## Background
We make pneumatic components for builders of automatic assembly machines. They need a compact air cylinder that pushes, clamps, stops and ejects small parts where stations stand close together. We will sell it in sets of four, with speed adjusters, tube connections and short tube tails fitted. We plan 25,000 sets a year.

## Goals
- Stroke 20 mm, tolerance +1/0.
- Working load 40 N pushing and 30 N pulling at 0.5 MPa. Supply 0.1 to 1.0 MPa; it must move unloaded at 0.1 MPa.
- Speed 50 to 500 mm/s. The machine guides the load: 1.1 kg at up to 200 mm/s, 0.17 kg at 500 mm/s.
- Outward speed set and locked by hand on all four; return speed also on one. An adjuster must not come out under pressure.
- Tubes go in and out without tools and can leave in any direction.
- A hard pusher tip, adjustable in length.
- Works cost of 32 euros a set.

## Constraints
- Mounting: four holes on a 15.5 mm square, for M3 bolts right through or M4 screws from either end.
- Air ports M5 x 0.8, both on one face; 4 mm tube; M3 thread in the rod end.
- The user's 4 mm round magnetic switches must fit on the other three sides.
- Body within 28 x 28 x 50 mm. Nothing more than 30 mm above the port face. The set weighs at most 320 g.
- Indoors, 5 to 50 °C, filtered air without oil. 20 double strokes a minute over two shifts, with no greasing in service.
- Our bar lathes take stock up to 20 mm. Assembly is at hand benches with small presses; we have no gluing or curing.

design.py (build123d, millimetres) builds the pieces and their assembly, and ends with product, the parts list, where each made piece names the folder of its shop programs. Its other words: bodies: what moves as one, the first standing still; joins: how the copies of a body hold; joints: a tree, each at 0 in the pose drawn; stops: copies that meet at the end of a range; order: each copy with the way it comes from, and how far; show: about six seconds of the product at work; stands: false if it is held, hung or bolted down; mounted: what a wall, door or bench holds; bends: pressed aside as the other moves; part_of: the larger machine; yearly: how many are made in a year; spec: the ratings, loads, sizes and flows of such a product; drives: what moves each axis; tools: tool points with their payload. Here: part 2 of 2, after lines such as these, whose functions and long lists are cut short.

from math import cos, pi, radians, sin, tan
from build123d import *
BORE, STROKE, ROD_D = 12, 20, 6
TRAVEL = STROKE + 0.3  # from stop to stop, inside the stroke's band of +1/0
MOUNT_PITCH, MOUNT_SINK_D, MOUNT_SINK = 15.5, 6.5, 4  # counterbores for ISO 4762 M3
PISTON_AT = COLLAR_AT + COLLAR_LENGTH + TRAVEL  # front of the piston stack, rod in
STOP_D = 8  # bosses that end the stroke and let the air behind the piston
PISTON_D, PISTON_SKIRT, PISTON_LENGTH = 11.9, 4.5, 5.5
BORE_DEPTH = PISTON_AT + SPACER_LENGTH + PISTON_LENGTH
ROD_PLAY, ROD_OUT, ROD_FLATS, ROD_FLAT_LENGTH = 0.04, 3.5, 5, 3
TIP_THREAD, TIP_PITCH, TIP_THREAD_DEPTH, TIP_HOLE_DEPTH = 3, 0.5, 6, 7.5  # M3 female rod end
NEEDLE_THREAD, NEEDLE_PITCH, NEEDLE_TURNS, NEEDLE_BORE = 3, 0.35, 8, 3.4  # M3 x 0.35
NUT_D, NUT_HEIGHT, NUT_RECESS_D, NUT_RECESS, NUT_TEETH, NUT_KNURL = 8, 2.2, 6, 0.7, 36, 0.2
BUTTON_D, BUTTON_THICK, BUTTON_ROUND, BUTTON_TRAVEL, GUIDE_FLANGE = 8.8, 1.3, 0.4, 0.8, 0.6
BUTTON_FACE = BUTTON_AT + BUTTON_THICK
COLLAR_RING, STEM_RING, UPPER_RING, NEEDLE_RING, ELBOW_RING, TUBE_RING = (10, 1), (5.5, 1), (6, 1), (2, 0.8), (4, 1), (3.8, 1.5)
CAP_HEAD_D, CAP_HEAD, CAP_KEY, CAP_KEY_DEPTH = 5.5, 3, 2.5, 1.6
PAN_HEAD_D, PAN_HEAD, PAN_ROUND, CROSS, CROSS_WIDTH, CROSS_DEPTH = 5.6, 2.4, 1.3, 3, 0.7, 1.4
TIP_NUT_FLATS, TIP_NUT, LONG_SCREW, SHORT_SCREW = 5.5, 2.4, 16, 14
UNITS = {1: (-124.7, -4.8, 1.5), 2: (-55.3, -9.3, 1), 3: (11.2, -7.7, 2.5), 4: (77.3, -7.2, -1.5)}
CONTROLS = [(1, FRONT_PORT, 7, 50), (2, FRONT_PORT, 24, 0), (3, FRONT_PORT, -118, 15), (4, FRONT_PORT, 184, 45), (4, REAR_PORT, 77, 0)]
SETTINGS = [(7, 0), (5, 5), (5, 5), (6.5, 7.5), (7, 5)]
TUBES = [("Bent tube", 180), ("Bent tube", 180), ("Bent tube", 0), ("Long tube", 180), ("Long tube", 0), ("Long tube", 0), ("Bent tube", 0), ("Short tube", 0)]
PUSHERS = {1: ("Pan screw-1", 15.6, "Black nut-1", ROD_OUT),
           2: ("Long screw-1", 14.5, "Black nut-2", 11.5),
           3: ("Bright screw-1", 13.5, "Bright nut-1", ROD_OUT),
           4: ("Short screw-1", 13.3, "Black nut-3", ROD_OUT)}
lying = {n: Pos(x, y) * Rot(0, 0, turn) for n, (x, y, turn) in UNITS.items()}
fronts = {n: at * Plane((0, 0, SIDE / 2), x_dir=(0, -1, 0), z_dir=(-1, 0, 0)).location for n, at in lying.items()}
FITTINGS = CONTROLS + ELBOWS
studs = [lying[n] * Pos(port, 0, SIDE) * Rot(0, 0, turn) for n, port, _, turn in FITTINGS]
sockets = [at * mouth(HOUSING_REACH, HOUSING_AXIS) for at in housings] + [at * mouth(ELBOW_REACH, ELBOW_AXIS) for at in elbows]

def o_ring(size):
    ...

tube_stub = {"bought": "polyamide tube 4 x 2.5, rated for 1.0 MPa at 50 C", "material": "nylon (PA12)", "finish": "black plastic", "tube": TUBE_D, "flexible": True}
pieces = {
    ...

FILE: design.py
    "Collar O-ring": o_ring(COLLAR_RING),
    "Stem O-ring": o_ring(STEM_RING),
    "Upper O-ring": o_ring(UPPER_RING),
    "Needle O-ring": o_ring(NEEDLE_RING),
    "Elbow O-ring": o_ring(ELBOW_RING),
    "Tube seal": o_ring(TUBE_RING),
    "Short tube": tube_stub,
    "Bent tube": tube_stub,
    "Long tube": tube_stub,
    "Pan screw": {"bought": f"ISO7045 M3x{LONG_SCREW}", "finish": "blackened steel"},
    "Long screw": {"bought": f"ISO4762 M3x{LONG_SCREW}", "finish": "blackened steel"},
    "Short screw": {"bought": f"ISO4762 M3x{SHORT_SCREW}", "finish": "blackened steel"},
    "Bright screw": {"bought": f"ISO4762 M3x{SHORT_SCREW}", "finish": "stainless steel"},
    "Black nut": {"bought": "ISO4032 M3", "finish": "blackened steel"},
    "Bright nut": {"bought": "ISO4032 M3", "finish": "stainless steel"},
}

LOOSE, ASIDE = (2, 4), 45
PRESSURE, MAX_PRESSURE, TOP_SPEED = 0.5, 1.0, 500  # MPa, MPa, mm/s
PAYLOAD = 1.1  # kg, guided by the host, at up to 200 mm/s; at top speed the end stops bear 0.17 kg
THRUST, PULL = 40, 30  # N of working load outward and inward, 70% of the force at PRESSURE
PISTON_AREA, RING_AREA = pi * BORE ** 2 / 4, pi * (BORE ** 2 - ROD_D ** 2) / 4
GREASE = "lithium soap grease, NLGI 2"  # a film on every seal, the bore and the rod, for life
UP, DOWN = [0, 0, 1], [0, 0, -1]


def spot(frame, z=0, y=0):
    return [round(v, 4) for v in (frame * Pos(0, y, z)).position]


def way(frame, sign=1):
    return [round(sign * v, 6) for v in frame.z_axis.direction]


def copies(n, *names):
    return [f"{name}-{n}" for name in names]


def put(what, side=None, travel=None):
    return {"put": [what], "from": side, "travel": travel} if side else {"put": [what]}


def greased(*step):
    return {**put(*step), "grease": GREASE}


def group(name, *steps):
    return {"group": name, "steps": list(steps)}


bodies, joins, joints, stops, drives, tools, order, flows = {"frame": []}, [], [], [], [], [], [], []
barrel = {n: f"barrel {n}" if n in LOOSE else "frame" for n in UNITS}
tip_turns = {n: (nut_at - ROD_OUT) / TIP_PITCH for n, (*_, nut_at) in PUSHERS.items() if nut_at > ROD_OUT}  # of a tip nut that is backed off

for n, front in fronts.items():
    out, back = way(front), way(front, -1)
    screw, screw_at, nut, nut_at = PUSHERS[n]
    bodies.setdefault(barrel[n], []).extend(copies(n, "Body", "Collar", "Retaining ring", "Rod seal", "Collar O-ring"))
    bodies[f"rod {n}"] = [*copies(n, "Rod", "Spacer", "Magnet", "Piston", "Piston seal"), screw]
    bodies.setdefault(f"tip nut {n}" if n in tip_turns else f"rod {n}", []).append(nut)
    joins += [[*copies(n, "Rod", "Spacer"), "press"], [*copies(n, "Rod", "Piston"), "stake"], [*copies(n, "Retaining ring", "Body"), "snap"]]
    if n in LOOSE:
        joints.append({"name": f"place {n}", "type": "slide", "on": "frame", "moves": barrel[n], "at": spot(lying[n]), "axis": [0, -1, 0],
                       "range": [0, ASIDE], "loose": True})
    # The round rod is also free to spin, which nothing drives or uses
    clear = {f"place {m}": ASIDE for m in LOOSE if m in (n, n - 1)}
    joints.append({"name": f"stroke {n}", "type": "slide", "on": barrel[n], "moves": f"rod {n}", "at": spot(front), "axis": out,
                   "range": [0, TRAVEL], **({"after": clear} if clear else {})})
    stops += [{"joint": f"stroke {n}", "at": 0, "between": copies(n, "Piston", "Body")},
              {"joint": f"stroke {n}", "at": TRAVEL, "between": copies(n, "Spacer", "Collar")}]
    if n in tip_turns:
        joints.append({"name": f"tip nut {n}", "type": "screw", "on": f"rod {n}", "moves": f"tip nut {n}", "at": spot(front), "axis": out,
                       "pitch": TIP_PITCH, "range": [-360 * tip_turns[n], round(360 * (screw_at - nut_at - TIP_NUT) / TIP_PITCH)]})
        stops.append({"joint": f"tip nut {n}", "at": -360 * tip_turns[n], "between": [nut, f"Rod-{n}"]})
    # These forces act outward; inward, the rod's area leaves three quarters of them
    drives.append({"joint": f"stroke {n}", "by": copies(n, "Body", "Piston"), "rated": round(PRESSURE * PISTON_AREA),
                   "peak": round(MAX_PRESSURE * PISTON_AREA), "speed": TOP_SPEED, "brake": False})
    tools.append({"on": screw, "at": spot(front, screw_at + (PAN_HEAD if "Pan" in screw else CAP_HEAD)), "payload_kg": PAYLOAD})
    order += [
        group(f"piston {n}", put(f"Rod-{n}"), put(f"Spacer-{n}", back, 15), put(f"Magnet-{n}", back, 15), put(f"Piston-{n}", back, 10),
              greased(f"Piston seal-{n}", back, 10)),
        group(f"collar {n}", put(f"Collar-{n}"), greased(f"Rod seal-{n}", back, 10), greased(f"Collar O-ring-{n}", back, 10)),
        group(f"pusher {n}", put(screw), put(nut, back, LONG_SCREW + TIP_NUT))]

for k, ((n, port, _, _), stud, socket) in enumerate(zip(FITTINGS, studs, sockets), 1):
    out, e = way(socket), k - len(CONTROLS)
    kind = TUBES[k - 1][0]
    tube = f"{kind}-{sum(name == kind for name, _ in TUBES[:k])}"
    shell = f"Elbow-{e}" if e > 0 else f"Housing-{k}"
    bodies[f"swivel {k}"] = [shell, *copies(k, "Tube seal", "Back-up ring", "Grip ring", "Guide"), tube]
    bodies[f"button {k}"] = [f"Release sleeve-{k}"]
    bodies[barrel[n]].append(f"Port gasket-{k}")
    joins += [[f"Guide-{k}", shell, "snap"], [*copies(k, "Release sleeve", "Guide"), "snap"], [f"Grip ring-{k}", tube, "clamp"],
              [f"Port gasket-{k}", f"Elbow stud-{e}" if e > 0 else f"Stem-{k}", "snap"]]
    joints += [
        {"name": f"swivel {k}", "type": "hinge", "on": barrel[n], "moves": f"swivel {k}", "at": spot(stud), "axis": UP,
         **({"after": {f"swivel {n}": (180 - CONTROLS[n - 1][2]) % 360}} if e > 0 else {}),  # the flow control is turned out of the elbow's way
         "holds_by": [f"Elbow O-ring-{e}", f"Elbow stud-{e}"] if e > 0 else [f"Stem O-ring-{k}", shell]},
        {"name": f"release {k}", "type": "slide", "on": f"swivel {k}", "moves": f"button {k}", "at": spot(socket), "axis": way(socket, -1),
         "range": [0, BUTTON_TRAVEL], "holds_by": "hand"}]  # barbs and button stop on the guide
    order.append(group(f"socket {k}", put(shell), greased(f"Tube seal-{k}", out, 12),
                       *(put(name, out, 12) for name in copies(k, "Back-up ring", "Grip ring", "Guide", "Release sleeve")),
                       *([put(f"Snap ring-{e}", DOWN, 10), greased(f"Elbow O-ring-{e}", DOWN, 10)] if e > 0 else [])))
    if e > 0:
        bodies[barrel[n]].append(f"Elbow stud-{e}")
        bodies[f"swivel {k}"] += copies(e, "Elbow O-ring", "Snap ring")
        joins += [[*copies(e, "Snap ring", "Elbow"), "snap"], [*copies(e, "Snap ring", "Elbow stud"), "snap"]]
        order.append(group(f"fitting {k}", put(f"Elbow stud-{e}"), put(f"@socket {k}", UP, 10), put(f"Port gasket-{k}", DOWN, 6), put(tube, out, 15)))
        continue
    opened, backed = SETTINGS[k - 1]
    nut_room = round(opened + NUT_RECESS / NEEDLE_PITCH - backed, 2)  # turns until the nut meets the knob
    rings = copies(k, "Upper O-ring", "Check seal", "Stem O-ring")
    bodies[barrel[n]] += [*copies(k, "Stem", "Needle bush"), *rings]
    bodies[f"needle {k}"] = copies(k, "Needle", "Needle O-ring", "Knob")
    bodies[f"lock {k}"] = [f"Lock nut-{k}"]
    joins += [[*copies(k, "Needle", "Knob"), "press"], [*copies(k, "Needle bush", "Stem"), "press"], [*copies(k, "Stem", "Needle bush"), "stake"]]
    screwed = {"type": "screw", "at": spot(stud), "axis": UP, "pitch": NEEDLE_PITCH}
    joints += [
        {"name": f"needle {k}", "on": barrel[n], "moves": f"needle {k}", **screwed, "range": [-360 * opened, 360 * (NEEDLE_TURNS - opened)],
         "after": {f"lock {k}": 360 * (nut_room - 1)}, "holds_by": copies(k, "Needle O-ring", "Stem") if backed else copies(k, "Lock nut", "Needle bush")},
        {"name": f"lock {k}", "on": f"needle {k}", "moves": f"lock {k}", **screwed, "range": [-360 * backed, 360 * nut_room]}]
    stops += [{"joint": f"needle {k}", "at": -360 * opened, "between": copies(k, "Needle", "Stem")},
              {"joint": f"lock {k}", "at": -360 * backed, "between": copies(k, "Lock nut", "Needle bush")},
              {"joint": f"lock {k}", "at": 360 * nut_room, "between": copies(k, "Lock nut", "Knob")}]
    # The bush is pressed in and the rim rolled from above by sleeves over the bare needle. Nut and knob follow, with the needle off its seat.
    order += [
        group(f"needle {k}", put(f"Needle-{k}"), greased(f"Needle O-ring-{k}", DOWN, 8), put(f"Needle bush-{k}", UP, 13)),
        group(f"valve {k}", put(f"Stem-{k}"), put(f"@needle {k}", UP, 15)),
        group(f"fitting {k}", put(f"@valve {k}"), put(f"Lock nut-{k}", UP, 10), put(f"Knob-{k}", UP, 6), *(greased(ring, DOWN, 16) for ring in rings),
              put(f"@socket {k}", DOWN, 18), put(f"Port gasket-{k}", DOWN, 6), put(tube, out, 15))]

# Air from each tube of the first unit to its side of the piston; the other three units are alike
for k, depth in ((1, PISTON_AT - STROKE / 2), (len(CONTROLS) + 1, BORE_DEPTH - (PISTON_LENGTH - PISTON_SKIRT) / 2)):
    flows.append({"of": "air", "bar": 10 * MAX_PRESSURE, "in": spot(sockets[k - 1], BUTTON_FACE), "out": spot(fronts[1], -depth, y=(STOP_D + BORE) / 4),
                  "open": {"stroke 1": 0}})
# The exhaust of the rod side, which the needle shuts
flows.append({**flows[0], "in": flows[0]["out"], "out": flows[0]["in"], "open": {"needle 1": 0}, "shut": {"needle 1": -360 * SETTINGS[0][0]}})

for n, front in fronts.items():
    order.append(group(f"cylinder {n}", put(f"Body-{n}"), greased(f"@piston {n}", way(front), 45), put(f"@collar {n}", way(front), 15),
                       put(f"Retaining ring-{n}", way(front), 10), put(f"@pusher {n}", way(front), 8),
                       *(put(f"@fitting {k}", UP, 30) for k, fitting in enumerate(FITTINGS, 1) if fitting[0] == n)))
order += [put(f"@cylinder {n}", UP, 60) for n in UNITS]

THROTTLE = 0.5  # turns open, for about 90 mm/s
needles_set = {f"needle {k}": 360 * (THROTTLE - opened) for k, (opened, _) in enumerate(SETTINGS, 1)}
locks_tight = {f"lock {k}": 360 * (opened - THROTTLE - backed) for k, (opened, backed) in enumerate(SETTINGS, 1)}

# Supply: air at 0.1 to 1.0 MPa from the host's five-port valve, through two 4 mm tubes to each cylinder.
# The host's dump valve is the stop. There are no electric parts, so there are no cables.
product = {
    "name": "Compact air cylinders, 12 bore x 20 stroke, lot of four",
    "yearly": 25000,
    "part_of": "automatic assembly machine",
    "stands": False,
    "mounted": [f"Body-{n}" for n in UNITS if n not in LOOSE],
    "pieces": pieces, "bodies": bodies, "joins": joins, "joints": joints, "stops": stops,
    "bends": [["Grip ring-1", "Release sleeve-1"]],  # all eight sleeves bend their grip rings so
    "drives": drives, "tools": tools, "order": order,
    "show": [
        {"move": {**{f"place {n}": ASIDE for n in LOOSE}, **{f"tip nut {n}": -360 * turns for n, turns in tip_turns.items()}}, "seconds": 1.2},
        {"move": {f"stroke {n}": TRAVEL for n in UNITS}, "seconds": 0.5},
        {"move": {f"stroke {n}": 0 for n in UNITS}, "seconds": 0.4},
        {"move": {"swivel 4": -40, **needles_set, **{lock: tight + 360 for lock, tight in locks_tight.items()}}, "seconds": 1.2},
        {"move": locks_tight, "seconds": 0.5},
        {"move": {f"stroke {n}": TRAVEL for n in UNITS}, "seconds": 1.5},
        {"move": {f"stroke {n}": 0 for n in UNITS}, "seconds": 0.7},
    ],
    "spec": {
        "grams": 280,  # four cylinders of 57 g, five flow controls of 7 g, three elbows of 3 g, screws and tube
        "mates": [["Body-1", "M5"], ["Body-1", f"holes {MOUNT_PITCH}"], ["Rod-1", "M3"]],
        # Each cylinder's stroke outward, then inward
        "work": [{"drive": f"stroke {n}", "by": "fluid", "out": f"stroke {n}", "travel": STROKE, "newtons": load, "rated": round(PRESSURE * area)}
                 for n in UNITS for load, area in ((THRUST, PISTON_AREA), (PULL, RING_AREA))],
        "loads": [{"in": "Body-1", "bar": 10 * MAX_PRESSURE}, {"on": "Pan screw-1", "newtons": round(MAX_PRESSURE * PISTON_AREA), "way": way(fronts[1], -1)}],
        "flows": flows,
    },
}
